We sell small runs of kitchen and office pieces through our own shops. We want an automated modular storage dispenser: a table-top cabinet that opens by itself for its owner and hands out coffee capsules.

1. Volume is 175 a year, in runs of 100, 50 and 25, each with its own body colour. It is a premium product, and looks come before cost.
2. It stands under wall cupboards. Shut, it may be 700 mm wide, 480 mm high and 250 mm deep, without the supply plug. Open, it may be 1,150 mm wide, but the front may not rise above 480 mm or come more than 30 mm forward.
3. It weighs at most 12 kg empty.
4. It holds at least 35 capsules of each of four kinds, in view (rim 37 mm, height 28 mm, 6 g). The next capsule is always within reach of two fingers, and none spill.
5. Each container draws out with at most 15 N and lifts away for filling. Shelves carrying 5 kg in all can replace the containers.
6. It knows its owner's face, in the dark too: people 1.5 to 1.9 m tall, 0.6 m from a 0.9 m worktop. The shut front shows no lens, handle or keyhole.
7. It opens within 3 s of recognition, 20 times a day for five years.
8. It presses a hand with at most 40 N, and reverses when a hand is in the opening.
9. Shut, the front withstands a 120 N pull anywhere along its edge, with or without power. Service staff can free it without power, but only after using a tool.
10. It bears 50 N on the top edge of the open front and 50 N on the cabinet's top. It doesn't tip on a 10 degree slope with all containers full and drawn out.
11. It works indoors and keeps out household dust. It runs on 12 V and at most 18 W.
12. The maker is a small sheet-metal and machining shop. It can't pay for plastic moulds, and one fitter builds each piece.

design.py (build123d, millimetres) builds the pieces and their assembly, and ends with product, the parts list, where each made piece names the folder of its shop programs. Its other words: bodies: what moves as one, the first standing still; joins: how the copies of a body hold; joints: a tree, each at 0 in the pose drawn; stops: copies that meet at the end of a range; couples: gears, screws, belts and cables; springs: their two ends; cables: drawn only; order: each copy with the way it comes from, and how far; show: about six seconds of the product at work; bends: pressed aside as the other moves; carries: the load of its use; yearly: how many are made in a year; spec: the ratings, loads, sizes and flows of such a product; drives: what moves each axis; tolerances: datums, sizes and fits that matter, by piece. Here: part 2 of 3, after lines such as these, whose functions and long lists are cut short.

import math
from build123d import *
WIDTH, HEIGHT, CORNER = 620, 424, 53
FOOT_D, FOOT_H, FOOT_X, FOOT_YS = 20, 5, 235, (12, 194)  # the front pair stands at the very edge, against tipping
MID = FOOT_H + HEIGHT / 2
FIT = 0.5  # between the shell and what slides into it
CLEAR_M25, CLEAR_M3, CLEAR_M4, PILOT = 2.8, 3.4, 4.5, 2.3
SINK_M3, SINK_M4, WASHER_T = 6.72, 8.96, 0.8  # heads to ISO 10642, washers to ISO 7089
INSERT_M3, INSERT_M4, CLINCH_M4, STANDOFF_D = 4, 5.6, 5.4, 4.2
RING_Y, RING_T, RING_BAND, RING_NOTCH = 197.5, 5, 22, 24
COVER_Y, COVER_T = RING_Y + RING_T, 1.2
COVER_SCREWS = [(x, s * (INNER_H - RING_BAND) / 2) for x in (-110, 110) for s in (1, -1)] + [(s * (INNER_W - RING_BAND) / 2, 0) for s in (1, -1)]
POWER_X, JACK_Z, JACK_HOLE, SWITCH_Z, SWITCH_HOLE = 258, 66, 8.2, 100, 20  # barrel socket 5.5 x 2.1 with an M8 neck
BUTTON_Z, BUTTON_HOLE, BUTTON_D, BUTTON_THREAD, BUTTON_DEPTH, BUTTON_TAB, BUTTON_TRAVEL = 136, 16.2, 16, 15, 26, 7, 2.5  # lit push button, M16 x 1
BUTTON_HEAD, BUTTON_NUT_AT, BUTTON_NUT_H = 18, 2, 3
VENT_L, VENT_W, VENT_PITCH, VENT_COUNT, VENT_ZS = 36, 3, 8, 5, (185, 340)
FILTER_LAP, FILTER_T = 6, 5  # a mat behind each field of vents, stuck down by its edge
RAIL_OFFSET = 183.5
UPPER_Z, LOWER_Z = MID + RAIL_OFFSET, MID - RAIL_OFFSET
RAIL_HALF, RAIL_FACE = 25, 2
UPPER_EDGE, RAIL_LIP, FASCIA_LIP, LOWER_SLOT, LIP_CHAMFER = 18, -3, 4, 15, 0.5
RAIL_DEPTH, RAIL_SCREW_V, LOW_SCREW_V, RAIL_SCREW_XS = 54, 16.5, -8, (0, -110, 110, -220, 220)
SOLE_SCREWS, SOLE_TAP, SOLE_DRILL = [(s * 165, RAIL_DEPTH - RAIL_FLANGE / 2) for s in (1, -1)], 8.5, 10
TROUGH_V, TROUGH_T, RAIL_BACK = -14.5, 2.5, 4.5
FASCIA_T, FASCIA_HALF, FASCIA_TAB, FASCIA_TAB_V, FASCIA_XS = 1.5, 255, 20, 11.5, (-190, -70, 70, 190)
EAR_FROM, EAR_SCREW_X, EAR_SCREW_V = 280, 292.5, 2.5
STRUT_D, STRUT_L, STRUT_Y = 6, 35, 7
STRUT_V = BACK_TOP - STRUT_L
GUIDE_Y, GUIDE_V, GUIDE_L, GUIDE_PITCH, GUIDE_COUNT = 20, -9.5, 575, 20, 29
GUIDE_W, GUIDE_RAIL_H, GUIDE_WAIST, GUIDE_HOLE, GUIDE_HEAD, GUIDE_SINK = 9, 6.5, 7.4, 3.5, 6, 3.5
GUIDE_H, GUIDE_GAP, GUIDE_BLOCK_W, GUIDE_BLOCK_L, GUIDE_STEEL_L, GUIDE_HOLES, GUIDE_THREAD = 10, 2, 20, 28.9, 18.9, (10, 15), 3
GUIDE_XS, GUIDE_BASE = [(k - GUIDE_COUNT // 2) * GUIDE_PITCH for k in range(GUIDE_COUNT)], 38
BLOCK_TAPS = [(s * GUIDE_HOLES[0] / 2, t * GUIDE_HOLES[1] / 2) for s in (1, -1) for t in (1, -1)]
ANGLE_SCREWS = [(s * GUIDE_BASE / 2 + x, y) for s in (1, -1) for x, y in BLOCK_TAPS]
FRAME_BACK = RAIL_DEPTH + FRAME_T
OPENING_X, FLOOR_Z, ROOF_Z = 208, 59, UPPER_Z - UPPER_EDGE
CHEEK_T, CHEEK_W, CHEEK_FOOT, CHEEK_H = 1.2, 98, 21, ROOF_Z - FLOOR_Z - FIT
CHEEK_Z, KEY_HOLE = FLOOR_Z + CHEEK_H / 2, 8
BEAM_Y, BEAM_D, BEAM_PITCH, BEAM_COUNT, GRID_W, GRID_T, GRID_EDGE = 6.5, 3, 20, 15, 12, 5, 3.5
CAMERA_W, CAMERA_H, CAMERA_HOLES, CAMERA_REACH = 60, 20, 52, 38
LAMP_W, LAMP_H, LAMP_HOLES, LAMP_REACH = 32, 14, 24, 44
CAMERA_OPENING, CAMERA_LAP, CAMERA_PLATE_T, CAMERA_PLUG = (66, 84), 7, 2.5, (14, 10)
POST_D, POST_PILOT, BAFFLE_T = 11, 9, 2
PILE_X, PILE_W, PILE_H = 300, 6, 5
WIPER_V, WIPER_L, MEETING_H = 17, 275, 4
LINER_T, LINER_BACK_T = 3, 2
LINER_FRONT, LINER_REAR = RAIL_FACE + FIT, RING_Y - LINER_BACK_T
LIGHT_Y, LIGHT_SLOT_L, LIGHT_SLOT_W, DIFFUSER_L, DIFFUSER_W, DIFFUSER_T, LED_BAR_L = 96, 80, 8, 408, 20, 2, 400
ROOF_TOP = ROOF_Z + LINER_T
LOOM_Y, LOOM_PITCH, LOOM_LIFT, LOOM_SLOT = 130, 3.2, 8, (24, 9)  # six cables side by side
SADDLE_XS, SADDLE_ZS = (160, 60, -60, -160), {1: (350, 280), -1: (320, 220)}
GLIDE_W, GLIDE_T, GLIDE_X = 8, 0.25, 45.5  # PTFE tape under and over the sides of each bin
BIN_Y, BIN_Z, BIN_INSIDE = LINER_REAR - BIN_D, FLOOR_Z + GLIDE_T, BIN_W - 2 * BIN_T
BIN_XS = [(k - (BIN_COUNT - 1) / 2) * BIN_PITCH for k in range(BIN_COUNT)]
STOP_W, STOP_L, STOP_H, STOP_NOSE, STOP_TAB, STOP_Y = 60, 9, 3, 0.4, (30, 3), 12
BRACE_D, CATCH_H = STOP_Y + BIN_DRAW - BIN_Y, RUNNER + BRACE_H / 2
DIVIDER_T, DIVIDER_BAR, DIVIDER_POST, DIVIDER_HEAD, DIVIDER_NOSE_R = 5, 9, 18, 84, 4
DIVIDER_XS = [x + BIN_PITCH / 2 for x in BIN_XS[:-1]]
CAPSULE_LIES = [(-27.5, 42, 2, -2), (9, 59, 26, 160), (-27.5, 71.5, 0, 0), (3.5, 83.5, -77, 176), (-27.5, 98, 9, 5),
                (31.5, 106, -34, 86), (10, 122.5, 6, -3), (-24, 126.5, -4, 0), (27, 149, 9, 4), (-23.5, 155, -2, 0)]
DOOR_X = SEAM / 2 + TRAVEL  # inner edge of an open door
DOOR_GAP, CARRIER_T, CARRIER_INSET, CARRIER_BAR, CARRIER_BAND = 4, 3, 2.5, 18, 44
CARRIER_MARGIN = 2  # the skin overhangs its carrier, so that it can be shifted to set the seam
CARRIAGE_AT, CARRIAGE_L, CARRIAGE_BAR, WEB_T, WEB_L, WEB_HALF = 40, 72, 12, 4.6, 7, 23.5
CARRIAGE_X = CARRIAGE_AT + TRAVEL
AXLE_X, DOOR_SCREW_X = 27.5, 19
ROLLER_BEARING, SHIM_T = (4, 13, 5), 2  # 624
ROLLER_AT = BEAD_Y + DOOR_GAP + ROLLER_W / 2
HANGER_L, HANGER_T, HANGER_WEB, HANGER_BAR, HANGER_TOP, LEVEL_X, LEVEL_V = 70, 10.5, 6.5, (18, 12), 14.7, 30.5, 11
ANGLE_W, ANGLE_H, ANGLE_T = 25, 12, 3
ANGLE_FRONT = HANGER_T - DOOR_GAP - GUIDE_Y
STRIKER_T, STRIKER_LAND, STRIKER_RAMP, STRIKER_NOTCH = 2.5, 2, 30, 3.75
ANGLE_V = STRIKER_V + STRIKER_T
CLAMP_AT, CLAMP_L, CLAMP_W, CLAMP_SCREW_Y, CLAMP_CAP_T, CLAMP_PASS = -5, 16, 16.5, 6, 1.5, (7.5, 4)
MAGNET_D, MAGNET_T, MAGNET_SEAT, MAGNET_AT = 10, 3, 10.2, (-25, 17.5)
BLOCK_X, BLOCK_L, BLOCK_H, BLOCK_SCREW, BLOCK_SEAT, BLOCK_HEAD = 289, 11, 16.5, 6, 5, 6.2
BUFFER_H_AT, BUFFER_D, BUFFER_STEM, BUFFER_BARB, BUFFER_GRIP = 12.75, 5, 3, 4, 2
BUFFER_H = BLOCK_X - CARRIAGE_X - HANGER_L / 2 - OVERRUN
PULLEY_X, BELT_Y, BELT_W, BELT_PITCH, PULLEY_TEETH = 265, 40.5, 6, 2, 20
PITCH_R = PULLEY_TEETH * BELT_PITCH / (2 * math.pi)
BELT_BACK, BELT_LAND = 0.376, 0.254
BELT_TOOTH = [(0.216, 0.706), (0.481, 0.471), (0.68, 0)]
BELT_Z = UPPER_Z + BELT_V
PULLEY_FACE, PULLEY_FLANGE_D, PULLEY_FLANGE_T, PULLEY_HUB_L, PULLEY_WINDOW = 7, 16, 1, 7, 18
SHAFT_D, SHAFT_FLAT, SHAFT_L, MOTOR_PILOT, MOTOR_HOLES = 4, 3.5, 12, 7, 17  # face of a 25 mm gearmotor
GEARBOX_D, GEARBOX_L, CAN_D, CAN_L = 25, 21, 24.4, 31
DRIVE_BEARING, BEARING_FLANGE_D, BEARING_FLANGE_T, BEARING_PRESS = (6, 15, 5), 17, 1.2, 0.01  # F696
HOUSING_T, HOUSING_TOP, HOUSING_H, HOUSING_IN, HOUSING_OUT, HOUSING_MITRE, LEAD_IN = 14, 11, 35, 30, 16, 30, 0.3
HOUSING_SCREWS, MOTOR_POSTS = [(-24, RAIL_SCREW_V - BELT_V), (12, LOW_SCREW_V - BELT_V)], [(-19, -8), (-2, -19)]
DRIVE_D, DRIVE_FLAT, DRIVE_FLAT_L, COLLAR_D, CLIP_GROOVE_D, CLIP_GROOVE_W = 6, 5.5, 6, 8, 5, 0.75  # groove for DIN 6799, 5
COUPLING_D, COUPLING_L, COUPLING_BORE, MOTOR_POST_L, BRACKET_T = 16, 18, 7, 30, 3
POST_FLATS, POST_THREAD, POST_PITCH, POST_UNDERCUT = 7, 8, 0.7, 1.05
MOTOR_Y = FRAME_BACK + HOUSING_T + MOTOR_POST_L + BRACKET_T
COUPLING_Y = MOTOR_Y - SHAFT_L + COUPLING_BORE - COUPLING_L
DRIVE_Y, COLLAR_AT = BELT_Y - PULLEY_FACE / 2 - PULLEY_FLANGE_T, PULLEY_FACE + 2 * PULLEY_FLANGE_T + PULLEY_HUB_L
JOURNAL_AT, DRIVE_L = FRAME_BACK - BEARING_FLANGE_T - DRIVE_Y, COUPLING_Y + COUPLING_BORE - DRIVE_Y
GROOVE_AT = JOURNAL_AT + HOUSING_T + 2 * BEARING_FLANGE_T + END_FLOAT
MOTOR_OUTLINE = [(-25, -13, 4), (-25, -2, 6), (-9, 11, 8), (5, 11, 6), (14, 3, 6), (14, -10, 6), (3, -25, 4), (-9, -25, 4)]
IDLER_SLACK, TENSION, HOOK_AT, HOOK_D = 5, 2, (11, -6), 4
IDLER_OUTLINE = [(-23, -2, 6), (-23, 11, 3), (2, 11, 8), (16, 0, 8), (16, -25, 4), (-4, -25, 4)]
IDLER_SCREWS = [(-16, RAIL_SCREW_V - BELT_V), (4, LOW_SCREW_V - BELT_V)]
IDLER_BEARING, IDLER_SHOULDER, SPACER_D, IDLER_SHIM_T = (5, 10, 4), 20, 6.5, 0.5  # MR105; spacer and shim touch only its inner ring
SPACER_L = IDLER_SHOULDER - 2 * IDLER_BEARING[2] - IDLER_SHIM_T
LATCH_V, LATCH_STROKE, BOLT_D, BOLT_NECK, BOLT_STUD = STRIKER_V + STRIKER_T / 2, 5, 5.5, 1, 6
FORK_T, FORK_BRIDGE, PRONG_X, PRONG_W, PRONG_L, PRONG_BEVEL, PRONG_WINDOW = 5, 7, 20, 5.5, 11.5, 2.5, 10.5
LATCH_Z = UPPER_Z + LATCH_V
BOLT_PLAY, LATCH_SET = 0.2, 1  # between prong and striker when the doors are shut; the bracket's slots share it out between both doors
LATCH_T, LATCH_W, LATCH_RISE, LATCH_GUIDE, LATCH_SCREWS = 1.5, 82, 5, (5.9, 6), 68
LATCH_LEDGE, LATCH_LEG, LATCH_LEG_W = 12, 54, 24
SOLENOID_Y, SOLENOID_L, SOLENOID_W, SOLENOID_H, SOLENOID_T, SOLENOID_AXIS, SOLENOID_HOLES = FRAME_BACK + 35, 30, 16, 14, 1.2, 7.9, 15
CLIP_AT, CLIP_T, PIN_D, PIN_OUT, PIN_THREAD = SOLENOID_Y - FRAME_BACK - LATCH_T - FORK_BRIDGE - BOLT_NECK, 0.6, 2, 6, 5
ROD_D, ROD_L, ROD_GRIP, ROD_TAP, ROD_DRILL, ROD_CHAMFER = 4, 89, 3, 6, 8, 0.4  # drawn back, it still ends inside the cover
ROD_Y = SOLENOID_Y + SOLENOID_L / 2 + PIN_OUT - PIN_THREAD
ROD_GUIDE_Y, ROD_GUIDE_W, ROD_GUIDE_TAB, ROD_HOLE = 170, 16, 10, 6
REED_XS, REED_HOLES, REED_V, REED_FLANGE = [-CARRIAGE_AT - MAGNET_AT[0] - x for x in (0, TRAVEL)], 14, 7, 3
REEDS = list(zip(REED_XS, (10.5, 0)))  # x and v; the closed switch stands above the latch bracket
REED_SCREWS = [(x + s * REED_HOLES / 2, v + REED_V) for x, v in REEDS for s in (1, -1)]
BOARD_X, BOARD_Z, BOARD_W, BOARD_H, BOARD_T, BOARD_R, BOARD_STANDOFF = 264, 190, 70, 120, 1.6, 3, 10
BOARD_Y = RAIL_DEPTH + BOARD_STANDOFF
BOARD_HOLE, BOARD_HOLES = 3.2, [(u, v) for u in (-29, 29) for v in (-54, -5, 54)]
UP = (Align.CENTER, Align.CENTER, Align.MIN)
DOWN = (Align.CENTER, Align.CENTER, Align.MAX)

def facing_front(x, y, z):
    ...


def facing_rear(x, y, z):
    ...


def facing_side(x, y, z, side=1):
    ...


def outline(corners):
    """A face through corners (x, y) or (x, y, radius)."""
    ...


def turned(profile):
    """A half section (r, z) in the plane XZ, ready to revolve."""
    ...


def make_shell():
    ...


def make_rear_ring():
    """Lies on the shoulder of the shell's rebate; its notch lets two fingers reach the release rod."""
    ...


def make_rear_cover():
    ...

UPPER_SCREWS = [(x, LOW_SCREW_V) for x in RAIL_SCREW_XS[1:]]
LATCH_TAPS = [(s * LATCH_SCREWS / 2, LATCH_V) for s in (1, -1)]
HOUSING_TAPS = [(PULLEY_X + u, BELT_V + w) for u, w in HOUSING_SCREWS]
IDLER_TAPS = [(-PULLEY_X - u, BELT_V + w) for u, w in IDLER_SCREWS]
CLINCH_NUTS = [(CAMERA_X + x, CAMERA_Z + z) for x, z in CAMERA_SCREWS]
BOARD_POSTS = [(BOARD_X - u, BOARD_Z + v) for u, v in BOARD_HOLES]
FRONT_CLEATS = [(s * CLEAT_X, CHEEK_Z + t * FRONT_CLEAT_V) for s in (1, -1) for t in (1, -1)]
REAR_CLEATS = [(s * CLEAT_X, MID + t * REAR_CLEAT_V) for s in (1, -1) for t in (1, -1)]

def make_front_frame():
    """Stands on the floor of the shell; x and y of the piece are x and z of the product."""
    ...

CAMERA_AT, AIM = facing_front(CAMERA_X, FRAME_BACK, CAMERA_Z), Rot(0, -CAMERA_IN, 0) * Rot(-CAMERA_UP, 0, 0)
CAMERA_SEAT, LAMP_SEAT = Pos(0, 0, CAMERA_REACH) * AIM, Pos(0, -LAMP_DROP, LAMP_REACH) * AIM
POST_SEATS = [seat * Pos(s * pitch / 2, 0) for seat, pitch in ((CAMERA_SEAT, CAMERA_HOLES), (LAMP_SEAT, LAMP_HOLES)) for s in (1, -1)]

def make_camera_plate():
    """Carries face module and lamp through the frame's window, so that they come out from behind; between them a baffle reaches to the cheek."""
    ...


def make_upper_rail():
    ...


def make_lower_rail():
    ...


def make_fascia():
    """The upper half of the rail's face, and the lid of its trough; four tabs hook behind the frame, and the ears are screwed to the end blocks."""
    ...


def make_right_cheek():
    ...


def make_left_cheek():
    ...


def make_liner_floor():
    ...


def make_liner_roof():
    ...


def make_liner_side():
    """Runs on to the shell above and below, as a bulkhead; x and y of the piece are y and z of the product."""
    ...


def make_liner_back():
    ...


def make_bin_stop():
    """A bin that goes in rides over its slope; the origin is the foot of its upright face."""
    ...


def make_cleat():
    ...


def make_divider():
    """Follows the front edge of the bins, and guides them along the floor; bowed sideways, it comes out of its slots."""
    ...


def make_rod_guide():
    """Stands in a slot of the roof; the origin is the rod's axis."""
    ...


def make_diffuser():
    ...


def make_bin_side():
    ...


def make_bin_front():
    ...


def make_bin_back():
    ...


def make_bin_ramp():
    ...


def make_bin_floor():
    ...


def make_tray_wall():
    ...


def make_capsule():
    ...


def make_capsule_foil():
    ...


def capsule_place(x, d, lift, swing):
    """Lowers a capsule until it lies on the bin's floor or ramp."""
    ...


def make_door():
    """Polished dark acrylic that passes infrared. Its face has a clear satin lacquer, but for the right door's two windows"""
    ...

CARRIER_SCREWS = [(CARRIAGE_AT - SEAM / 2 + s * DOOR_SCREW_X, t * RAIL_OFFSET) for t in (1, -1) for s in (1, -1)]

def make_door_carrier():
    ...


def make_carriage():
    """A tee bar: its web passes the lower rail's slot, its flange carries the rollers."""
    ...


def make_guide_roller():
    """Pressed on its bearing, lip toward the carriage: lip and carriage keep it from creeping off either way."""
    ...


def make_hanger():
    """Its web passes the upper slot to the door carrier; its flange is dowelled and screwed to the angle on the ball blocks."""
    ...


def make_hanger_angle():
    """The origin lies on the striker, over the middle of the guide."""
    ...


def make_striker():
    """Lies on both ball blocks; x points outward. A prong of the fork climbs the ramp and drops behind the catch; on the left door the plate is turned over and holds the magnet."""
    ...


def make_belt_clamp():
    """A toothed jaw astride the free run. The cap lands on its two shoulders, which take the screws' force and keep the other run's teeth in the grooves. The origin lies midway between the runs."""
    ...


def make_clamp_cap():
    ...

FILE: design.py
def end_block():
    """Stands on the guide's seat, against its shoulder, and reaches over the rail's lip to the fascia's ear; x points to the right end of the rail."""
    shape = Plane.XZ.offset(-GUIDE_W / 2) * outline([(0, 0), (BLOCK_L, 0), (BLOCK_L, BLOCK_SEAT + 2, 1), (2 * BUFFER_GRIP, BLOCK_H, 1), (0, BLOCK_H, 1)])
    front = FASCIA_T - GUIDE_Y
    with BuildPart(mode=Mode.PRIVATE) as block:
        extrude(shape, amount=GUIDE_W / 2 - front, dir=(0, -1, 0))
        with Locations((0, -GUIDE_Y, 0)):
            Box(BLOCK_L, RAIL_FACE + FIT, RAIL_LIP + FIT - GUIDE_V, align=Align.MIN, mode=Mode.SUBTRACT)
        with Locations(facing_front(EAR_SCREW_X - BLOCK_X, front, EAR_SCREW_V - GUIDE_V)):
            Hole(PILOT / 2, POST_PILOT)
        with Locations((BLOCK_SCREW, 0, BLOCK_H)):
            CounterBoreHole(CLEAR_M3 / 2, BLOCK_HEAD / 2, BLOCK_H - BLOCK_SEAT)
        with Locations(Location((0, 0, BUFFER_H_AT), (0, 90, 0))):
            Cylinder(BUFFER_STEM / 2, BUFFER_GRIP, align=UP, mode=Mode.SUBTRACT)
        with Locations((BUFFER_GRIP, 0, BUFFER_H_AT - BUFFER_D / 2)):  # room for the buffer's barb
            Box(BLOCK_L, BUFFER_D, BLOCK_H, align=(Align.MIN, Align.CENTER, Align.MIN), mode=Mode.SUBTRACT)
    return block.part


def make_end_block():
    return end_block()


def make_left_end_block():
    right = end_block()
    with BuildPart() as block:
        mirror(right, about=Plane.YZ)
    return block.part


# ---------------------------------------------------------------- drive

HOUSING_BORE = DRIVE_BEARING[1] - BEARING_PRESS


def make_bearing_block():
    """One reamed bore takes both flanged bearings, and two milled faces their flanges; the outer end is mitred to clear the shell's corner."""
    low, slant = HOUSING_TOP - HOUSING_H, HOUSING_H / 2 * math.tan(math.radians(HOUSING_MITRE))
    shape = outline([(-HOUSING_IN, low), (HOUSING_OUT + slant, low), (HOUSING_OUT - slant, HOUSING_TOP), (-HOUSING_IN, HOUSING_TOP)])
    with BuildPart() as block:
        with BuildSketch():
            add(shape)
            Circle(HOUSING_BORE / 2, mode=Mode.SUBTRACT)
        extrude(amount=HOUSING_T)
        chamfer(block.edges().filter_by(GeomType.CIRCLE), LEAD_IN)
        with Locations([Location(place, (180, 0, 0)) for place in HOUSING_SCREWS]):
            Hole(CLEAR_M4 / 2)
        with Locations([Location(place, (180, 0, 0)) for place in MOTOR_POSTS]):
            CounterSinkHole(2, CLEAR_M4 / 2, counter_sink_angle=90)  # M4
    return block.part


DRIVE_FLATS = (COLLAR_AT - PULLEY_HUB_L / 2, DRIVE_L - COUPLING_BORE / 2)


def make_drive_shaft():
    """Collar and clip locate it at the bearings' inner rings; a flat lies under the set screw of pulley and coupling."""
    r, collar, groove, c = DRIVE_D / 2, COLLAR_D / 2, CLIP_GROOVE_D / 2, LEAD_IN
    section = turned([(0, 0), (r - c, 0), (r, c), (r, COLLAR_AT), (collar, COLLAR_AT), (collar, JOURNAL_AT), (r, JOURNAL_AT), (r, GROOVE_AT), (groove, GROOVE_AT),
                      (groove, GROOVE_AT + CLIP_GROOVE_W), (r, GROOVE_AT + CLIP_GROOVE_W), (r, DRIVE_L - c), (r - c, DRIVE_L), (0, DRIVE_L)])
    with BuildPart() as shaft:
        revolve(section, Axis.Z)
        with Locations([(DRIVE_FLAT - r, 0, z) for z in DRIVE_FLATS]):
            Box(r, DRIVE_D, DRIVE_FLAT_L, align=(Align.MIN, Align.CENTER, Align.CENTER), mode=Mode.SUBTRACT)
    return shaft.part


def make_motor_bracket():
    shape = outline(MOTOR_OUTLINE)
    with BuildPart() as bracket:
        with BuildSketch():
            add(shape)
            Circle(MOTOR_PILOT / 2 + 0.15, mode=Mode.SUBTRACT)
            with Locations(MOTOR_POSTS):
                Circle(CLEAR_M4 / 2, mode=Mode.SUBTRACT)
        extrude(amount=BRACKET_T)
        with Locations((0, 0, BRACKET_T)), GridLocations(MOTOR_HOLES, 0, 2, 1):
            CounterSinkHole(CLEAR_M3 / 2, SINK_M3 / 2, counter_sink_angle=90)
    return bracket.part


def make_idler_bracket():
    shape = outline(IDLER_OUTLINE)
    with BuildPart() as bracket:
        with BuildSketch():
            add(shape)
            Circle(2, mode=Mode.SUBTRACT)  # M4
            with Locations([(u + (IDLER_SLACK - TENSION) / 2, w) for u, w in IDLER_SCREWS]):
                SlotCenterToCenter(IDLER_SLACK + TENSION, CLEAR_M4, mode=Mode.SUBTRACT)
            with Locations(HOOK_AT):
                Circle(HOOK_D / 2, mode=Mode.SUBTRACT)
        extrude(amount=BRACKET_T)
    return bracket.part


SPACER_BORE = IDLER_BEARING[0] + 0.1


def make_idler_spacer():
    with BuildPart() as spacer:
        Cylinder(SPACER_D / 2, SPACER_L, align=UP)
        Hole(SPACER_BORE / 2)
    return spacer.part


def latch_leg(start):
    """The bracket's plan from y = start on: a ledge that stiffens the upright, and a tongue under the solenoid."""
    half = [(LATCH_W / 2, start), (LATCH_W / 2, LATCH_LEDGE, 2), (LATCH_LEG_W / 2, LATCH_LEDGE, 6), (LATCH_LEG_W / 2, LATCH_LEG, 2)]
    return outline(half + [(-x, *rest) for x, *rest in half[::-1]])


def latch_openings():
    """In the upright, about the bolt's axis: the guides of both prongs, and the slots that centre the fork on the doors."""
    with BuildSketch(mode=Mode.PRIVATE) as openings:
        with GridLocations(2 * PRONG_X, 0, 2, 1):
            Rectangle(*LATCH_GUIDE)
        with GridLocations(LATCH_SCREWS, 0, 2, 1):
            SlotCenterToCenter(2 * LATCH_SET, CLEAR_M4)
    return openings.sketch


def make_latch_bracket():
    """The origin is the bolt's axis on the back of the frame."""
    t, seat = LATCH_T, -SOLENOID_AXIS
    section = Plane.YZ * outline([(0, LATCH_RISE), (0, seat - t, 2 * t), (LATCH_LEG, seat - t), (LATCH_LEG, seat), (t, seat, t), (t, LATCH_RISE)])
    plan, openings = latch_leg(0), Plane.XZ * latch_openings()
    with BuildPart() as bracket:
        extrude(section, amount=LATCH_W / 2, both=True)
        extrude(plan, amount=LATCH_LEG, both=True, mode=Mode.INTERSECT)
        extrude(openings, amount=t, dir=(0, 1, 0), mode=Mode.SUBTRACT)
        with Locations((0, SOLENOID_Y - FRAME_BACK, seat)), GridLocations(0, SOLENOID_HOLES, 1, 2):
            Hole(CLEAR_M3 / 2, t)
    return bracket.part


def make_latch_fork():
    """Ties the shut doors to each other. It is of brass, which the left striker's magnet doesn't draw; its bridge stops on the bracket at y = 0."""
    inner, outer, rise = PRONG_X - PRONG_W / 2, PRONG_X + PRONG_W / 2, PRONG_BEVEL * math.tan(math.radians(STRIKER_RAMP))
    half = [(inner, 0), (inner, -PRONG_L, 0.3), (outer - PRONG_BEVEL, -PRONG_L, 1), (outer, rise - PRONG_L, 0.5), (outer, FORK_BRIDGE, 2)]
    shape = outline(half + [(-x, *rest) for x, *rest in half[::-1]])
    with BuildPart() as fork:
        extrude(shape, amount=FORK_T, dir=(0, 0, 1))
        with Locations(facing_rear(0, FORK_BRIDGE, FORK_T / 2)):
            Hole(1.5, FORK_BRIDGE)  # M3
    return fork.part


GRIP_AT, GRIP_W = ROD_L - 5, 3


def make_release_rod():
    """Screws onto the tail of the bolt, and frees the doors without power once the cover is unscrewed. It is limber enough not to bind the bolt."""
    r, g, c = ROD_D / 2, ROD_GRIP / 2, ROD_CHAMFER
    section = turned([(0, 0), (r - c, 0), (r, c), (r, GRIP_AT), (g, GRIP_AT), (g, GRIP_AT + GRIP_W), (r, GRIP_AT + GRIP_W), (r, ROD_L - c), (r - c, ROD_L), (0, ROD_L)])
    with BuildPart() as rod:
        revolve(section, Axis.Z)
        Cylinder(PIN_D / 2, ROD_TAP, align=UP, mode=Mode.SUBTRACT)  # M2
        Cylinder(0.8, ROD_DRILL, align=UP, mode=Mode.SUBTRACT)
    return rod.part


def make_main_board():
    with BuildPart() as board:
        with BuildSketch():
            RectangleRounded(BOARD_W, BOARD_H, BOARD_R)
            with Locations(BOARD_HOLES):
                Circle(BOARD_HOLE / 2, mode=Mode.SUBTRACT)
        extrude(amount=BOARD_T)
    return board.part


# ---------------------------------------------------------------- bought units


def make_gearmotor():
    """The face lies on z = 0; gearbox, motor and encoder stand behind it."""
    end = -GEARBOX_L - CAN_L
    with BuildPart() as motor:
        Cylinder(GEARBOX_D / 2, GEARBOX_L, align=DOWN)
        Cylinder(MOTOR_PILOT / 2, 2.5, align=UP)
        with Locations((0, 0, -GEARBOX_L)):
            Cylinder(CAN_D / 2, CAN_L, align=DOWN)
        with Locations((0, 0, end)):
            Cylinder(3.5, 2, align=DOWN)
        with Locations((0, 0, end - 2)):
            Cylinder(CAN_D / 2, 1.6, align=DOWN)  # encoder board
            Cylinder(6.5, 7, align=DOWN)  # magnet
            with Locations((-10, 0, 0)):
                Box(5, 14, 7, align=DOWN)  # socket for six wires
        with GridLocations(MOTOR_HOLES, 0, 2, 1):
            Cylinder(1.5, 4.5, align=DOWN, mode=Mode.SUBTRACT)
        Cylinder(SHAFT_D / 2 + 0.03, 12, mode=Mode.SUBTRACT)
    return motor.part


def make_gearmotor_shaft():
    with BuildPart() as shaft:
        with Locations((0, 0, SHAFT_L)):
            Cylinder(SHAFT_D / 2, SHAFT_L + 5.9, align=DOWN)
        chamfer(shaft.edges().group_by(Axis.Z)[-1], 0.3)
        with Locations((SHAFT_FLAT - SHAFT_D / 2, 0, SHAFT_L)):
            Box(SHAFT_D, SHAFT_D, 8, align=(Align.MIN, Align.CENTER, Align.MAX), mode=Mode.SUBTRACT)
    return shaft.part


def toothed_wheel(bore, hub):
    """Twenty GT2 teeth between two flanges, centred on z = 0, with a hub below them."""
    tip = PITCH_R - BELT_LAND
    groove = outline([(0.3, 0.72), (-0.75, 0.56, 0.45), (-0.75, -0.56, 0.45), (0.3, -0.72)])
    with BuildPart() as wheel:
        with BuildSketch():
            Circle(tip)
            with PolarLocations(tip, PULLEY_TEETH):
                add(groove, mode=Mode.SUBTRACT)
        extrude(amount=PULLEY_FACE / 2, both=True)
        with Locations((0, 0, PULLEY_FACE / 2)):
            Cylinder(PULLEY_FLANGE_D / 2, PULLEY_FLANGE_T, align=UP)
        with Locations((0, 0, -PULLEY_FACE / 2)):
            Cylinder(PULLEY_FLANGE_D / 2, PULLEY_FLANGE_T + hub, align=DOWN)
        Hole(bore / 2)
        if hub:
            with Locations([Location((0, 0, SET_SCREW_Z), (0, 0, turn)) * Rot(0, 90, 0) for turn in (0, 90)]):
                Cylinder(1.5, PULLEY_FLANGE_D, align=UP, mode=Mode.SUBTRACT)
    return wheel.part


SET_SCREW_Z, SET_SCREW_L = -(PULLEY_FACE + PULLEY_HUB_L) / 2 - PULLEY_FLANGE_T, 5


def make_drive_pulley():
    return toothed_wheel(DRIVE_D, PULLEY_HUB_L)


def make_idler_pulley():
    return toothed_wheel(IDLER_BEARING[1] - BEARING_PRESS, 0)


COUPLING_SCREWS = [(COUPLING_BORE / 2, DRIVE_D, DRIVE_FLAT), (COUPLING_L - COUPLING_BORE / 2, SHAFT_D, SHAFT_FLAT)]  # z, bore, over the flat


def make_coupling():
    """Two hubs and the disc between them are drawn as one"""
    r, far = COUPLING_D / 2, COUPLING_L - COUPLING_BORE
    section = turned([(DRIVE_D / 2, 0), (r, 0), (r, COUPLING_BORE), (r - 0.3, COUPLING_BORE), (r - 0.3, far), (r, far), (r, COUPLING_L), (SHAFT_D / 2, COUPLING_L), (SHAFT_D / 2, far), (DRIVE_D / 2, far)])
    with BuildPart() as coupling:
        revolve(section, Axis.Z)
        with Locations([Location((0, 0, z), (0, 90, 0)) for z, _, _ in COUPLING_SCREWS]):
            Cylinder(1.5, r, align=UP, mode=Mode.SUBTRACT)
    return coupling.part


def make_drive_bearing_outer():
    """The flange lies on z = 0."""
    plain = outer_ring(*DRIVE_BEARING)
    with BuildPart() as outer:
        add(plain)
        with BuildSketch():
            Circle(BEARING_FLANGE_D / 2)
            Circle(DRIVE_BEARING[1] / 2, mode=Mode.SUBTRACT)
        extrude(amount=BEARING_FLANGE_T)
    return outer.part

def make_motor_post():
    """A hexagon with an undercut stud below it and a thread in its top."""
    with BuildPart() as post:
        Cylinder(0.59 * POST_FLATS, MOTOR_POST_L, align=UP)
        chamfer(post.edges().filter_by(GeomType.CIRCLE), 0.08 * POST_FLATS)
        with BuildSketch():
            RegularPolygon(POST_FLATS / 2, 6, major_radius=False, rotation=30)
        extrude(amount=MOTOR_POST_L, mode=Mode.INTERSECT)
        with Locations((0, 0, MOTOR_POST_L)):
            Cylinder(2, POST_THREAD, align=DOWN, mode=Mode.SUBTRACT)  # M4
        Cylinder(2 - 0.65 * POST_PITCH, POST_UNDERCUT, align=DOWN)
        with Locations((0, 0, -POST_UNDERCUT)):
            Cylinder(2, POST_THREAD - POST_UNDERCUT, align=DOWN)
        chamfer(post.edges().group_by(Axis.Z)[0], 0.6 * POST_PITCH)
    return post.part


def guide_section(play):
    w, n, h = GUIDE_W / 2 + play, GUIDE_WAIST / 2 + play, GUIDE_RAIL_H
    half = [(w, -play), (w, 0.45 * h), (n, 0.58 * h), (n, 0.68 * h), (w, 0.8 * h), (w, 0.95 * h + play), (w - 0.05 * h, h + play)]
    return Plane.YZ * outline(half + [(-y, z) for y, z in half[::-1]])


def make_guide_rail():
    section = guide_section(0)
    with BuildPart() as rail:
        extrude(section, amount=GUIDE_L / 2, both=True)
        with Locations([(x, 0, GUIDE_RAIL_H) for x in GUIDE_XS]):
            CounterBoreHole(GUIDE_HOLE / 2, GUIDE_HEAD / 2, GUIDE_SINK, GUIDE_RAIL_H)
    return rail.part


def make_guide_block():
    """The steel block between its end caps; the balls are left out"""
    way, height = guide_section(0.15), GUIDE_H - GUIDE_GAP
    with BuildPart() as block:
        with Locations((0, 0, GUIDE_GAP)):
            Box(GUIDE_STEEL_L, GUIDE_BLOCK_W, height, align=UP)
            Box(GUIDE_BLOCK_L, GUIDE_BLOCK_W - 0.6, height - 0.4, align=UP)
        extrude(way, amount=GUIDE_BLOCK_L / 2, both=True, mode=Mode.SUBTRACT)
        with Locations([(x, y, GUIDE_H) for x, y in BLOCK_TAPS]):
            Cylinder(1.5, GUIDE_THREAD, align=DOWN, mode=Mode.SUBTRACT)
    return block.part


def make_belt():
    run, wrap = 2 * PULLEY_X, math.pi * PITCH_R

    def point(s, h):
        way, s = (1, s) if s < run + wrap else (-1, s - run - wrap)
        angle = max(s - run, 0) / PITCH_R
        return way * (min(s, run) - PULLEY_X + (PITCH_R + h) * math.sin(angle)), way * (PITCH_R + h) * math.cos(angle), -BELT_W / 2

    (narrow, deep), _, (wide, _) = BELT_TOOTH
    tooth = [(-wide, 0), (-narrow, deep), (narrow, deep), (wide, 0)]
    inside = [point((k + 0.5) * BELT_PITCH + u, -BELT_LAND - depth) for k in range(round(2 * (run + wrap) / BELT_PITCH)) for u, depth in tooth]
    with BuildSketch(Plane.XY.offset(-BELT_W / 2), mode=Mode.PRIVATE) as back:
        SlotCenterToCenter(run, 2 * (PITCH_R + BELT_BACK))
    with BuildPart() as belt:
        extrude(Face(back.sketch.wire(), [Wire.make_polygon(inside)]), amount=BELT_W, dir=(0, 0, 1))
    return belt.part


def make_solenoid():
    """Open frame with its coil; the bolt runs along x."""
    inside = SOLENOID_L - 2 * SOLENOID_T
    with BuildPart() as solenoid:
        with Locations((0, 0, -SOLENOID_AXIS)):
            Box(SOLENOID_L, SOLENOID_W, SOLENOID_H, align=UP)
        with Locations((0, 0, SOLENOID_T - SOLENOID_AXIS)):
            Box(inside, SOLENOID_W, SOLENOID_H, align=UP, mode=Mode.SUBTRACT)
        with Locations((0, 0, -SOLENOID_AXIS)), GridLocations(SOLENOID_HOLES, 0, 2, 1):
            Cylinder(1.5, SOLENOID_T, align=UP, mode=Mode.SUBTRACT)
        with Locations(Rot(0, 90, 0)):
            Cylinder(SOLENOID_H - SOLENOID_AXIS - 0.4, inside)
            Cylinder(PIN_D / 2 + 0.1, SOLENOID_L, mode=Mode.SUBTRACT)
            with Locations((0, 0, -0.2 * SOLENOID_L)):
                Cylinder(BOLT_D / 2 + 0.1, SOLENOID_L, align=UP, mode=Mode.SUBTRACT)
    return solenoid.part


def make_latch_bolt():
    """The solenoid's plunger as it stands without current; its stud M3 is screwed into the fork."""
    r, neck, tail, core = BOLT_D / 2, CLIP_AT + BOLT_NECK, -SOLENOID_L / 2 - PIN_OUT, LATCH_STROKE - 0.2 * SOLENOID_L
    tip = neck + BOLT_STUD
    section = outline([(tail, 0), (tip, 0), (tip, 1.2), (tip - 0.3, 1.5), (neck, 1.5), (neck, r), (CLIP_AT, r), (CLIP_AT, r + 1.6), (CLIP_AT - CLIP_T, r + 1.6), (CLIP_AT - CLIP_T, r),
                       (core, r), (core, PIN_D / 2), (tail, PIN_D / 2)])
    with BuildPart() as bolt:
        revolve(section, Axis.X)
    return bolt.part


def make_latch_spring():
    wire, rise = 0.4, CLIP_AT - CLIP_T - SOLENOID_L / 2 - 0.4
    with BuildPart() as spring:
        with BuildLine():
            coil = Helix(rise / 7, rise, BOLT_D / 2 + wire / 2 + 0.3, center=(SOLENOID_L / 2 + wire / 2, 0, 0), direction=(1, 0, 0))
        with BuildSketch(Plane(origin=coil @ 0, z_dir=coil % 0)):
            Circle(wire / 2)
        sweep(is_frenet=True)
    return spring.part


def make_reed_switch():
    with BuildPart() as switch:
        Box(23, 6, 6, align=UP)
        with BuildSketch():
            with Locations((0, REED_V - 0.5)):
                RectangleRounded(23, 9, 1)
            with Locations((0, REED_V)), GridLocations(REED_HOLES, 0, 2, 1):
                SlotOverall(5.5, 3.2, mode=Mode.SUBTRACT)
        extrude(amount=REED_FLANGE)
    return switch.part


def make_beam_sensor():
    """A strip that is taped behind the jamb, on z = 0; its lenses stand in the jamb's holes."""
    with BuildPart() as sensor:
        with Locations((-GRID_EDGE, 0, 0)):
            Box(GRID_W, BEAM_COUNT * BEAM_PITCH, GRID_T, align=(Align.MIN, Align.CENTER, Align.MAX))
        with GridLocations(0, BEAM_PITCH, 1, BEAM_COUNT):
            Cylinder(BEAM_D / 2 - 0.2, CHEEK_T - 0.2, align=UP)
    return sensor.part


def module_board(width, height, pitch):
    with BuildPart(mode=Mode.PRIVATE) as board:
        with BuildSketch():
            RectangleRounded(width, height, 2)
            with GridLocations(pitch, 0, 2, 1):
                Circle(1.6, mode=Mode.SUBTRACT)
        extrude(amount=BOARD_T)
        Box(8, 5, 5, align=DOWN)  # socket
    return board.part


def make_face_module():
    board = module_board(CAMERA_W, CAMERA_H, CAMERA_HOLES)
    with BuildPart() as module:
        add(board)
        with GridLocations(24, 0, 2, 1):  # two infrared cameras
            Box(10, 10, 6, align=UP)
            Cylinder(4, 13, align=UP)
    return module.part


def make_infrared_lamp():
    board = module_board(LAMP_W, LAMP_H, LAMP_HOLES)
    with BuildPart() as lamp:
        add(board)
        Cylinder(4, 8, align=UP)
    return lamp.part


def make_led_bar():
    with BuildPart() as bar:
        Box(LED_BAR_L, 12, 2.5, align=UP)
    return bar.part


def make_power_socket():
    section = turned([(0, -13), (3.25, -13), (3.25, -8), (4, -8), (4, 0), (5, 0), (5, 2), (2.9, 2), (2.9, -7), (1, -7), (1, 1), (0, 1)])
    with BuildPart() as socket:
        revolve(section, Axis.Z)
    return socket.part


def make_power_switch():
    r = SWITCH_HOLE / 2 - 0.15
    wings = turned([(s * x, z) for s, way in ((1, 1), (-1, -1)) for x, z in [(r + 0.15, -COVER_T), (r + 0.8, -COVER_T - 0.4), (r - 0.2, -13)][::way]])
    with BuildPart() as body:
        Cylinder(11.5, 2, align=UP)
        fillet(body.edges().group_by(Axis.Z)[-1], 1)
        Cylinder(r, 14, align=DOWN)
        extrude(wings, amount=1.5, both=True)
        Sphere(8.5, mode=Mode.SUBTRACT)
        with Locations((0, 0, -14)), GridLocations(0, 7, 1, 2):
            Box(4.8, 0.8, 8, align=DOWN)
    return body.part


def make_power_rocker():
    with BuildPart() as rocker:
        with Locations(Rot(10, 0, 0)):
            Sphere(8.3)
            with Locations((0, 0, -4)):
                Box(20, 20, 10, align=DOWN, mode=Mode.SUBTRACT)
            for tilt, align in ((10, Align.MIN), (-10, Align.MAX)):
                with Locations(Location((0, 0, 1.8), (tilt, 0, 0))):
                    Box(25, 25, 16, align=(Align.CENTER, align, Align.MIN), mode=Mode.SUBTRACT)
    return rocker.part


def make_button_body():
    """The head seats on z = 0."""
    with BuildPart() as body:
        Cylinder(BUTTON_HEAD / 2, 2, align=UP)
        chamfer(body.edges().sort_by(Axis.Z)[-1], 0.8)
        Cylinder(BUTTON_D / 2, BUTTON_THREAD, align=DOWN)
        Cylinder(BUTTON_D / 2 - 1, BUTTON_DEPTH, align=DOWN)
        with Locations((0, 0, -BUTTON_DEPTH)), Locations((-4, 0), (0, 0), (4, 0), (0, -4), (0, 4)):
            Box(0.5, 2.8, BUTTON_TAB, align=DOWN)
        with Locations((0, 0, 2)):
            Cylinder(7.2, 0.25, align=DOWN, mode=Mode.SUBTRACT)  # light ring
            Cylinder(6.1, 2.6 + BUTTON_TRAVEL, align=DOWN, mode=Mode.SUBTRACT)
    return body.part


def make_button_cap():
    with BuildPart() as cap:
        with Locations((0, 0, -0.5)):
            Cylinder(6, 2.8, align=UP)
        fillet(cap.edges().sort_by(Axis.Z)[-1], 0.25)
    return cap.part


def make_button_nut():
    with BuildPart() as part:
        with BuildSketch(Plane.XY.offset(-BUTTON_NUT_AT)):
            RegularPolygon(BUTTON_HEAD / 2, 6, major_radius=False)
            Circle(BUTTON_D / 2 + 0.04, mode=Mode.SUBTRACT)
        extrude(amount=-BUTTON_NUT_H)
    return part.part


def make_saddle():
    """Self-adhesive; the cables pass along x."""
    with BuildPart() as saddle:
        Box(14, 28, 1.5, align=UP)
        with BuildSketch(Plane.YZ):
            with Locations((0, 6.25)):
                RectangleRounded(23, 11.5, 3)
                RectangleRounded(20, 8.5, 1.5, mode=Mode.SUBTRACT)
        extrude(amount=2.5, both=True)
    return saddle.part


def make_buffer():
    section = turned([(0, -6), (1, -6), (BUFFER_BARB / 2, -BUFFER_GRIP), (BUFFER_STEM / 2, -BUFFER_GRIP), (BUFFER_STEM / 2, 0), (BUFFER_D / 2, 0), (BUFFER_D / 2, BUFFER_H, 1), (0, BUFFER_H)])
    with BuildPart() as buffer:
        revolve(section, Axis.Z)
    return buffer.part


def make_foot():
    with BuildPart() as foot:
        Cone(0.42 * FOOT_D, FOOT_D / 2, FOOT_H, align=DOWN)
    return foot.part


def strip(width, length, thickness):
    with BuildPart() as seal:
        Box(width, length, thickness, align=UP)
    return seal.part


# ---------------------------------------------------------------- standard parts


def screw(d, length, head, key, top):
    """head: its half section from the shank outward; key: across the socket's flats."""
    section = turned([(0, -length), (0.39 * d, -length), (d / 2, 0.12 * d - length), *head, (0, top)])
    with BuildPart() as bolt:
        revolve(section, Axis.Z)
        with BuildSketch(Plane.XY.offset(top)):
            RegularPolygon(key / 2, 6, major_radius=False)
        extrude(amount=-0.42 * d, mode=Mode.SUBTRACT)
    return bolt.part


def cap_screw(d, length):
    return screw(d, length, [(d / 2, 0), (0.875 * d, 0), (0.875 * d, 0.9 * d), (0.79 * d, d)], 0.75 * d, d)


def button_screw(d, length):
    return screw(d, length, [(d / 2, 0), (0.95 * d, 0), (0.95 * d, 0.1 * d), (0.75 * d, 0.37 * d), (0.42 * d, 0.55 * d)], d / 2 + 0.5, 0.55 * d)


def security_screw(d, length):
    plain = button_screw(d, length)
    with BuildPart() as bolt:
        add(plain)
        Cylinder(0.13 * d, 0.5 * d, align=UP)  # the pin in its socket
    return bolt.part


def sunk_screw(d, length):
    return screw(d, length, [(d / 2, -0.62 * d), (1.12 * d, 0)], d / 2 + 0.5, 0)


def tapping_screw(d, length):
    return screw(d, length, [(d / 2, 0), (0.95 * d, 0), (0.95 * d, 0.48 * d), (0.62 * d, 0.83 * d)], 2, 0.83 * d)


def set_screw(d, length):
    return screw(d, length, [(d / 2, 0)], d / 2, 0)


def shoulder_screw(d, shoulder, thread, length):
    return screw(thread, length, [(thread / 2, 0), (d / 2, 0), (d / 2, shoulder), (d - 0.5, shoulder), (d - 0.5, shoulder + d - 1)], d / 2, shoulder + d - 1)


def ring(bore, outside, height, align=UP):
    with BuildPart() as part:
        Cylinder(outside / 2, height, align=align)
        if bore:
            Hole(bore / 2)
    return part.part


def nut(d, flats, height):
    with BuildPart() as part:
        with BuildSketch():
            RegularPolygon(flats / 2, 6, major_radius=False)
            Circle(d / 2, mode=Mode.SUBTRACT)
        extrude(amount=height)
    return part.part


def dowel(d, length):
    with BuildPart() as pin:
        Cylinder(d / 2, length, align=UP)
        chamfer(pin.edges().filter_by(GeomType.CIRCLE), 0.1 * d)
    return pin.part


def e_clip():
    with BuildPart() as clip:
        with BuildSketch():
            Circle(5.5)
            Circle(CLIP_GROOVE_D / 2, mode=Mode.SUBTRACT)
            Rectangle(6, 4.1, align=(Align.MIN, Align.CENTER), mode=Mode.SUBTRACT)
        extrude(amount=0.7)
    return clip.part


def clinch_nut():
    with BuildPart() as part:
        Cylinder(3.95, 2, align=UP)
        Cylinder(CLINCH_M4 / 2, 0.9, align=DOWN)
        Hole(2)
    return part.part


def inner_ring(bore, outside, width):
    return ring(bore, bore + 0.32 * (outside - bore), width)


def outer_ring(bore, outside, width):
    """With its balls and shields, which lie below the faces."""
    land, shield = (outside - 0.25 * (outside - bore)) / 2, (bore + 0.32 * (outside - bore)) / 2 + 0.05
    section = turned([(land, 0), (outside / 2, 0), (outside / 2, width), (land, width), (land, width - 0.3), (shield, width - 0.3), (shield, 0.3), (land, 0.3)])
    with BuildPart() as part:
        revolve(section, Axis.Z)
    return part.part


# ---------------------------------------------------------------- assembly

if __name__ == "__main__":
    SIDES = (1, -1)
    flip = {1: Rot(0, 0, 0), -1: Rot(0, 0, 180)}
    doors = [facing_front(s * DOOR_X, -DOOR_GAP, MID) * flip[s] for s in SIDES]
    carriages = [facing_rear(s * CARRIAGE_X, -DOOR_GAP, LOWER_Z) for s in SIDES]
    axles = [c * flip[side] * Pos(s * AXLE_X, 0, 0) for c, side in zip(carriages, SIDES) for s in SIDES]
    over = {1: Rot(0, 0, 0), -1: Rot(0, 180, 0)}
    slides = [Pos(s * CARRIAGE_X, GUIDE_Y, UPPER_Z) for s in SIDES]
    strikers = [slide * Pos(0, 0, LATCH_V) * over[s] * Pos(0, 0, -STRIKER_T / 2) for slide, s in zip(slides, SIDES)]
    levellers = [slide * facing_rear(s * LEVEL_X, ANGLE_FRONT + ANGLE_T, LEVEL_V) for slide in slides for s in SIDES]
    clamps = [Pos(s * (CARRIAGE_X + CLAMP_AT), BELT_Y, BELT_Z) * over[s] for s in SIDES]
    blocks = [Pos(s * BLOCK_X, GUIDE_Y, UPPER_Z + GUIDE_V) * flip[s] for s in SIDES]
    half_tooth = Rot(0, 0, 180 / PULLEY_TEETH)
    motor_at = facing_front(PULLEY_X, MOTOR_Y, BELT_Z)
    pulley_at = facing_front(PULLEY_X, BELT_Y, BELT_Z) * half_tooth
    drive_at = pulley_at * Location((0, 0, BELT_Y - DRIVE_Y), (180, 0, 0))
    coupling_at = drive_at * Pos(0, 0, COUPLING_Y - DRIVE_Y)
    drive_rings = [facing_rear(PULLEY_X, FRAME_BACK - BEARING_FLANGE_T, BELT_Z), facing_front(PULLEY_X, FRAME_BACK + HOUSING_T + BEARING_FLANGE_T, BELT_Z)]
    set_screws = [pulley_at * Rot(0, 0, turn) * Location((r + SET_SCREW_L, 0, SET_SCREW_Z), (0, 90, 0)) for turn, r in ((0, DRIVE_FLAT - DRIVE_D / 2), (90, DRIVE_D / 2))]
    set_screws += [coupling_at * Location((flat - d / 2 + SET_SCREW_L, 0, z), (0, 90, 0)) for z, d, flat in COUPLING_SCREWS]
    idler_at = facing_front(-PULLEY_X, FRAME_BACK, BELT_Z)
    idler_rings = [idler_at * Pos(0, 0, SPACER_L + k * IDLER_BEARING[2]) for k in (0, 1)]
    solenoid_at = Location((0, SOLENOID_Y, LATCH_Z), (0, 0, -90))
    button_at = facing_rear(POWER_X, COVER_Y + COVER_T, BUTTON_Z)
    glides = [Pos(x + s * GLIDE_X, (LINER_FRONT + LINER_REAR) / 2, z) for z in (FLOOR_Z, ROOF_Z - GLIDE_T) for x in BIN_XS for s in SIDES]
    cleats = [facing_front(x, FRAME_BACK, z) for x, z in FRONT_CLEATS] + [facing_rear(x, RING_Y, z) for x, z in REAR_CLEATS]
    cover_at = facing_rear(0, COVER_Y, MID)
    saddles = [Pos(x, LOOM_Y, ROOF_TOP) for x in SADDLE_XS] + [Location((s * (OPENING_X + LINER_T), LOOM_Y, z), (0, s * 90, 0)) for s in SIDES for z in SADDLE_ZS[s]]
    bins = [Pos(x, BIN_Y, BIN_Z) for x in BIN_XS]
    piles = [[b * capsule_place(*lie) for lie in CAPSULE_LIES] for b in bins]

    door, carrier, carriage, clamp, striker = make_door(), make_door_carrier(), make_carriage(), make_belt_clamp(), make_striker()
    hanger, angle, clamp_cap, guide_block = make_hanger(), make_hanger_angle(), make_clamp_cap(), make_guide_block()
    guide_roller, liner_side, cleat, divider = make_guide_roller(), make_liner_side(), make_cleat(), make_divider()
    bin_side, bin_front, bin_back, bin_ramp, bin_floor, tray_wall = make_bin_side(), make_bin_front(), make_bin_back(), make_bin_ramp(), make_bin_floor(), make_tray_wall()
    capsule, foil, foot, buffer, saddle, reed = make_capsule(), make_capsule_foil(), make_foot(), make_buffer(), make_saddle(), make_reed_switch()
    m3_insert, m4_insert, m4_washer, magnet = ring(3, INSERT_M3, 4, DOWN), ring(4, INSERT_M4, 8, DOWN), ring(4.3, 9, WASHER_T), ring(0, MAGNET_D, MAGNET_T)

    def at(places, piece):
        return [place * piece for place in places]

    assembly = Compound(children=[
        facing_rear(0, 0, MID) * make_shell(),  # Shell-1
        facing_rear(0, RING_Y, MID) * make_rear_ring(),  # Rear ring-1
        *at([cover_at * Pos(u, v) for u, v in COVER_SCREWS], m3_insert),  # Ring insert
        cover_at * make_rear_cover(),  # Rear cover-1
        *at([facing_front(POWER_X, COVER_Y, z) for z in VENT_ZS], strip(VENT_L + 2 * FILTER_LAP, (VENT_COUNT - 1) * VENT_PITCH + VENT_W + 2 * FILTER_LAP, FILTER_T)),  # Vent filter
        *at([cover_at * Pos(u, v, COVER_T) for u, v in COVER_SCREWS], security_screw(3, 5)),  # Cover screw
        facing_rear(POWER_X, COVER_Y + COVER_T, JACK_Z) * make_power_socket(),  # Power socket-1
        facing_front(POWER_X, COVER_Y, JACK_Z) * nut(8, 13, 4),  # Socket nut-1
        facing_rear(POWER_X, COVER_Y + COVER_T, SWITCH_Z) * make_power_switch(),  # Power switch-1
        facing_rear(POWER_X, COVER_Y + COVER_T, SWITCH_Z) * make_power_rocker(),  # Power rocker-1
        button_at * make_button_body(),  # Enrol button-1
        button_at * make_button_cap(),  # Button cap-1
        button_at * Pos(0, 0, BUTTON_NUT_AT - COVER_T) * make_button_nut(),  # Button nut-1
        *at([Pos(s * FOOT_X, y, FOOT_H) for y in FOOT_YS for s in SIDES], foot),  # Foot
        *at([facing_rear(x, COVER_Y, z) for x, z in REAR_CLEATS], sunk_screw(4, 12)),  # Shell screw
        *at([Location((x, y, FOOT_H), (180, 0, 0)) for x, y in SOLE_SCREWS], sunk_screw(3, 10)),  # Sole screw

        facing_front(0, FRAME_BACK, 0) * make_front_frame(),  # Front frame-1
        *at([facing_front(x, RAIL_DEPTH, z) for x, z in CLINCH_NUTS], clinch_nut()),  # Clinch nut
        *at([facing_rear(x, RAIL_DEPTH, z) for x, z in BOARD_POSTS], ring(3, STANDOFF_D, BOARD_STANDOFF)),  # Board standoff
        Pos(0, 0, UPPER_Z) * make_upper_rail(),  # Upper rail-1
        Location((0, 0, LOWER_Z), (0, 180, 0)) * make_lower_rail(),  # Lower rail-1
        *at([facing_rear(x, FRAME_BACK, LOWER_Z - RAIL_SCREW_V) for x in RAIL_SCREW_XS] + [facing_rear(x, FRAME_BACK, UPPER_Z + v) for x, v in UPPER_SCREWS], cap_screw(4, 8)),  # Rail screw
        Pos(0, 0, UPPER_Z) * make_fascia(),  # Fascia-1
        *at([facing_rear(x, FRAME_BACK + FASCIA_T, UPPER_Z + RAIL_SCREW_V) for x in FASCIA_XS], cap_screw(4, 8)),  # Fascia screw
        *at([facing_front(s * EAR_SCREW_X, 0, UPPER_Z + EAR_SCREW_V) for s in SIDES], tapping_screw(2.9, 9.5)),  # Ear screw
        Pos(0, STRUT_Y, UPPER_Z + STRUT_V) * ring(3, STRUT_D, STRUT_L),  # Fascia post-1
        Location((0, STRUT_Y, UPPER_Z + TROUGH_V), (180, 0, 0)) * sunk_screw(3, 10),  # Fascia post screw-1
        Pos(0, GUIDE_Y, UPPER_Z + GUIDE_V) * make_guide_rail(),  # Guide rail-1
        *at([Pos(x, GUIDE_Y, UPPER_Z + GUIDE_V + GUIDE_RAIL_H - GUIDE_SINK) for x in GUIDE_XS], cap_screw(3, 8)),  # Guide screw
        blocks[0] * make_end_block(),  # End block-1
        blocks[1] * flip[-1] * make_left_end_block(),  # Left end block-1
        *at([b * Location((0, 0, BUFFER_H_AT), (0, -90, 0)) for b in blocks], buffer),  # Buffer
        *at([b * Pos(BLOCK_SCREW, 0, BLOCK_SEAT) for b in blocks], cap_screw(3, 10)),  # Block screw
        Pos(OPENING_X, 0, CHEEK_Z) * make_right_cheek(),  # Right cheek-1
        Pos(-OPENING_X, 0, CHEEK_Z) * make_left_cheek(),  # Left cheek-1
        *at([facing_front(x, RAIL_DEPTH - CHEEK_T, z) for x, z in FRONT_CLEATS], button_screw(4, 10)),  # Frame screw
        *at([facing_front(s * PILE_X, 0, CHEEK_Z) for s in SIDES], strip(PILE_W, CHEEK_H, PILE_H)),  # Pile strip
        CAMERA_AT * make_camera_plate(),  # Camera plate-1
        *at([facing_rear(x, FRAME_BACK + CAMERA_PLATE_T, z) for x, z in CLINCH_NUTS], cap_screw(4, 8)),  # Camera screw
        CAMERA_AT * CAMERA_SEAT * make_face_module(),  # Face module-1
        CAMERA_AT * LAMP_SEAT * make_infrared_lamp(),  # Infrared lamp-1
        *at([CAMERA_AT * seat * Pos(0, 0, BOARD_T) for seat in POST_SEATS], tapping_screw(2.9, 9.5)),  # Module screw
        *at([facing_rear(x, BOARD_Y + BOARD_T, z) for x, z in BOARD_POSTS], button_screw(3, 8)),  # Board screw
        facing_rear(BOARD_X, BOARD_Y, BOARD_Z) * make_main_board(),  # Main board-1
        facing_side(OPENING_X + CHEEK_T, BEAM_Y, CHEEK_Z, -1) * flip[-1] * make_beam_sensor(),  # Beam receiver-1
        facing_side(-OPENING_X - CHEEK_T, BEAM_Y, CHEEK_Z, 1) * make_beam_sensor(),  # Beam emitter-1

        Pos(0, 0, FLOOR_Z - LINER_T) * make_liner_floor(),  # Liner floor-1
        Pos(0, 0, ROOF_Z) * make_liner_roof(),  # Liner roof-1
        *at([facing_side(x, 0, 0) for x in (OPENING_X, -OPENING_X - LINER_T)], liner_side),  # Liner side
        facing_front(0, RING_Y, FLOOR_Z - LINER_T) * make_liner_back(),  # Liner back-1
        *at(cleats, cleat),  # Cleat
        *at(cleats, m4_insert),  # Cleat insert
        *at([facing_side(x - DIVIDER_T / 2, BIN_Y, FLOOR_Z) for x in DIVIDER_XS], divider),  # Divider
        *at(glides, strip(GLIDE_W, LINER_REAR - LINER_FRONT, GLIDE_T)),  # Glide strip
        *at([Pos(x, STOP_Y, FLOOR_Z) for x in BIN_XS], make_bin_stop()),  # Bin stop
        *at([facing_rear(x, RING_Y, BIN_Z + CATCH_H) for x in BIN_XS], magnet),  # Catch magnet
        facing_front(0, ROD_GUIDE_Y + LINER_T / 2, LATCH_Z) * make_rod_guide(),  # Rod guide-1
        Pos(0, LIGHT_Y, ROOF_TOP) * make_diffuser(),  # Diffuser-1
        Pos(0, LIGHT_Y, ROOF_TOP + DIFFUSER_T) * make_led_bar(),  # LED light bar-1
        *at(saddles, saddle),  # Cable saddle

        facing_front(PULLEY_X, FRAME_BACK + HOUSING_T, BELT_Z) * make_bearing_block(),  # Bearing block-1
        *at([facing_rear(x, FRAME_BACK + HOUSING_T, UPPER_Z + v) for x, v in HOUSING_TAPS], cap_screw(4, 20)),  # Housing screw
        *at(drive_rings, inner_ring(*DRIVE_BEARING)),  # Drive bearing inner
        *at(drive_rings, make_drive_bearing_outer()),  # Drive bearing outer
        drive_at * make_drive_shaft(),  # Drive shaft-1

        drive_at * Pos(0, 0, GROOVE_AT) * e_clip(),  # Shaft clip-1
        pulley_at * make_drive_pulley(),  # Drive pulley-1
        coupling_at * make_coupling(),  # Coupling-1
        *at(set_screws, set_screw(3, SET_SCREW_L)),  # Set screw
        *at([facing_rear(PULLEY_X + u, FRAME_BACK + HOUSING_T, BELT_Z + w) for u, w in MOTOR_POSTS], make_motor_post()),  # Motor post
        *at([facing_rear(PULLEY_X + u, MOTOR_Y, BELT_Z + w) for u, w in MOTOR_POSTS], cap_screw(4, 8)),  # Post screw
        motor_at * make_motor_bracket(),  # Motor bracket-1
        motor_at * make_gearmotor(),  # Gearmotor-1
        motor_at * half_tooth * make_gearmotor_shaft(),  # Gearmotor shaft-1
        *at([motor_at * Pos(s * MOTOR_HOLES / 2, 0, BRACKET_T) for s in SIDES], sunk_screw(3, 6)),  # Motor screw
        facing_rear(-PULLEY_X, FRAME_BACK, BELT_Z) * make_idler_bracket(),  # Idler bracket-1
        idler_at * make_idler_spacer(),  # Idler spacer-1
        idler_at * Pos(0, 0, IDLER_SHOULDER - IDLER_SHIM_T) * ring(SPACER_BORE, SPACER_D, IDLER_SHIM_T),  # Idler shim-1
        idler_at * shoulder_screw(5, IDLER_SHOULDER, 4, 8),  # Idler axle-1
        facing_rear(-PULLEY_X, FRAME_BACK + BRACKET_T, BELT_Z) * nut(4, 7, 3.2),  # Idler nut-1
        *at(idler_rings, inner_ring(*IDLER_BEARING)),  # Idler bearing inner
        *at(idler_rings, outer_ring(*IDLER_BEARING)),  # Idler bearing outer
        facing_front(-PULLEY_X, BELT_Y, BELT_Z) * half_tooth * make_idler_pulley(),  # Idler pulley-1
        *at([facing_rear(x, FRAME_BACK + BRACKET_T, UPPER_Z + v) for x, v in IDLER_TAPS], m4_washer),  # Bracket washer
        *at([facing_rear(x, FRAME_BACK + BRACKET_T + WASHER_T, UPPER_Z + v) for x, v in IDLER_TAPS], cap_screw(4, 10)),  # Bracket screw
        facing_front(0, BELT_Y, BELT_Z) * make_belt(),  # Belt-1

        Pos(0, FRAME_BACK, LATCH_Z) * make_latch_bracket(),  # Latch bracket-1
        Pos(0, FRAME_BACK + LATCH_T, LATCH_Z - FORK_T / 2) * make_latch_fork(),  # Latch fork-1
        *at([facing_rear(x, FRAME_BACK + LATCH_T, UPPER_Z + v) for x, v in LATCH_TAPS], cap_screw(4, 8)),  # Latch screw
        solenoid_at * make_solenoid(),  # Latch solenoid-1
        solenoid_at * make_latch_bolt(),  # Latch bolt-1
        solenoid_at * make_latch_spring(),  # Latch spring-1
        *at([solenoid_at * Location((s * SOLENOID_HOLES / 2, 0, -SOLENOID_AXIS - LATCH_T), (180, 0, 0)) for s in SIDES], button_screw(3, 3)),  # Solenoid screw
        facing_rear(0, ROD_Y, LATCH_Z) * make_release_rod(),  # Release rod-1
        *at([facing_rear(x, FRAME_BACK, UPPER_Z + v) for x, v in REEDS], reed),  # Reed switch
        *at([facing_rear(x, FRAME_BACK + REED_FLANGE, UPPER_Z + v) for x, v in REED_SCREWS], button_screw(3, 8)),  # Reed screw

        *at([d * Pos(0, 0, CARRIER_T) for d in doors], door),  # Door
        *at(doors, carrier),  # Door carrier
        *at([d * Pos(x, y, CARRIER_T) for d in doors for x, y in CARRIER_SCREWS], sunk_screw(3, 10)),  # Carrier screw
        *at([d * Location((CARRIER_INSET, 0, CARRIER_T / 2), (0, -90, 0)) for d in doors], strip(CARRIER_T, HEIGHT - 2 * CARRIER_MARGIN - 2, MEETING_H)),  # Meeting strip
        *at([d * Location((CARRIER_INSET + WIPER_L / 2, s * (RAIL_OFFSET + WIPER_V), 0), (180, 0, 0)) for d in doors for s in SIDES], strip(WIPER_L, PILE_W, PILE_H)),  # Door wiper
        *at(carriages, carriage),  # Carriage
        *at([a * Pos(0, 0, CARRIAGE_BAR + SHIM_T + ROLLER_BEARING[2]) for a in axles], button_screw(4, 12)),  # Roller axle
        *at([a * Pos(0, 0, CARRIAGE_BAR) for a in axles], ring(4.1, 7, SHIM_T)),  # Roller shim
        *at([a * Pos(0, 0, CARRIAGE_BAR + SHIM_T) for a in axles], inner_ring(*ROLLER_BEARING)),  # Roller bearing inner
        *at([a * Pos(0, 0, CARRIAGE_BAR + SHIM_T) for a in axles], outer_ring(*ROLLER_BEARING)),  # Roller bearing outer
        *at([a * Location((0, 0, ROLLER_AT), (180, 0, 0)) for a in axles], guide_roller),  # Guide roller
        *at([slide * Pos(s * GUIDE_BASE / 2, 0, GUIDE_V) for slide in slides for s in SIDES], guide_block),  # Guide block
        *at(strikers, striker),  # Striker
        *at([slide * Pos(0, 0, ANGLE_V) for slide in slides], angle),  # Hanger angle
        *at([slide * Pos(x, y, ANGLE_V + ANGLE_T) for slide in slides for x, y in ANGLE_SCREWS], cap_screw(3, 8)),  # Angle screw
        *at([facing_rear(s * CARRIAGE_X, -DOOR_GAP, UPPER_Z) for s in SIDES], hanger),  # Hanger
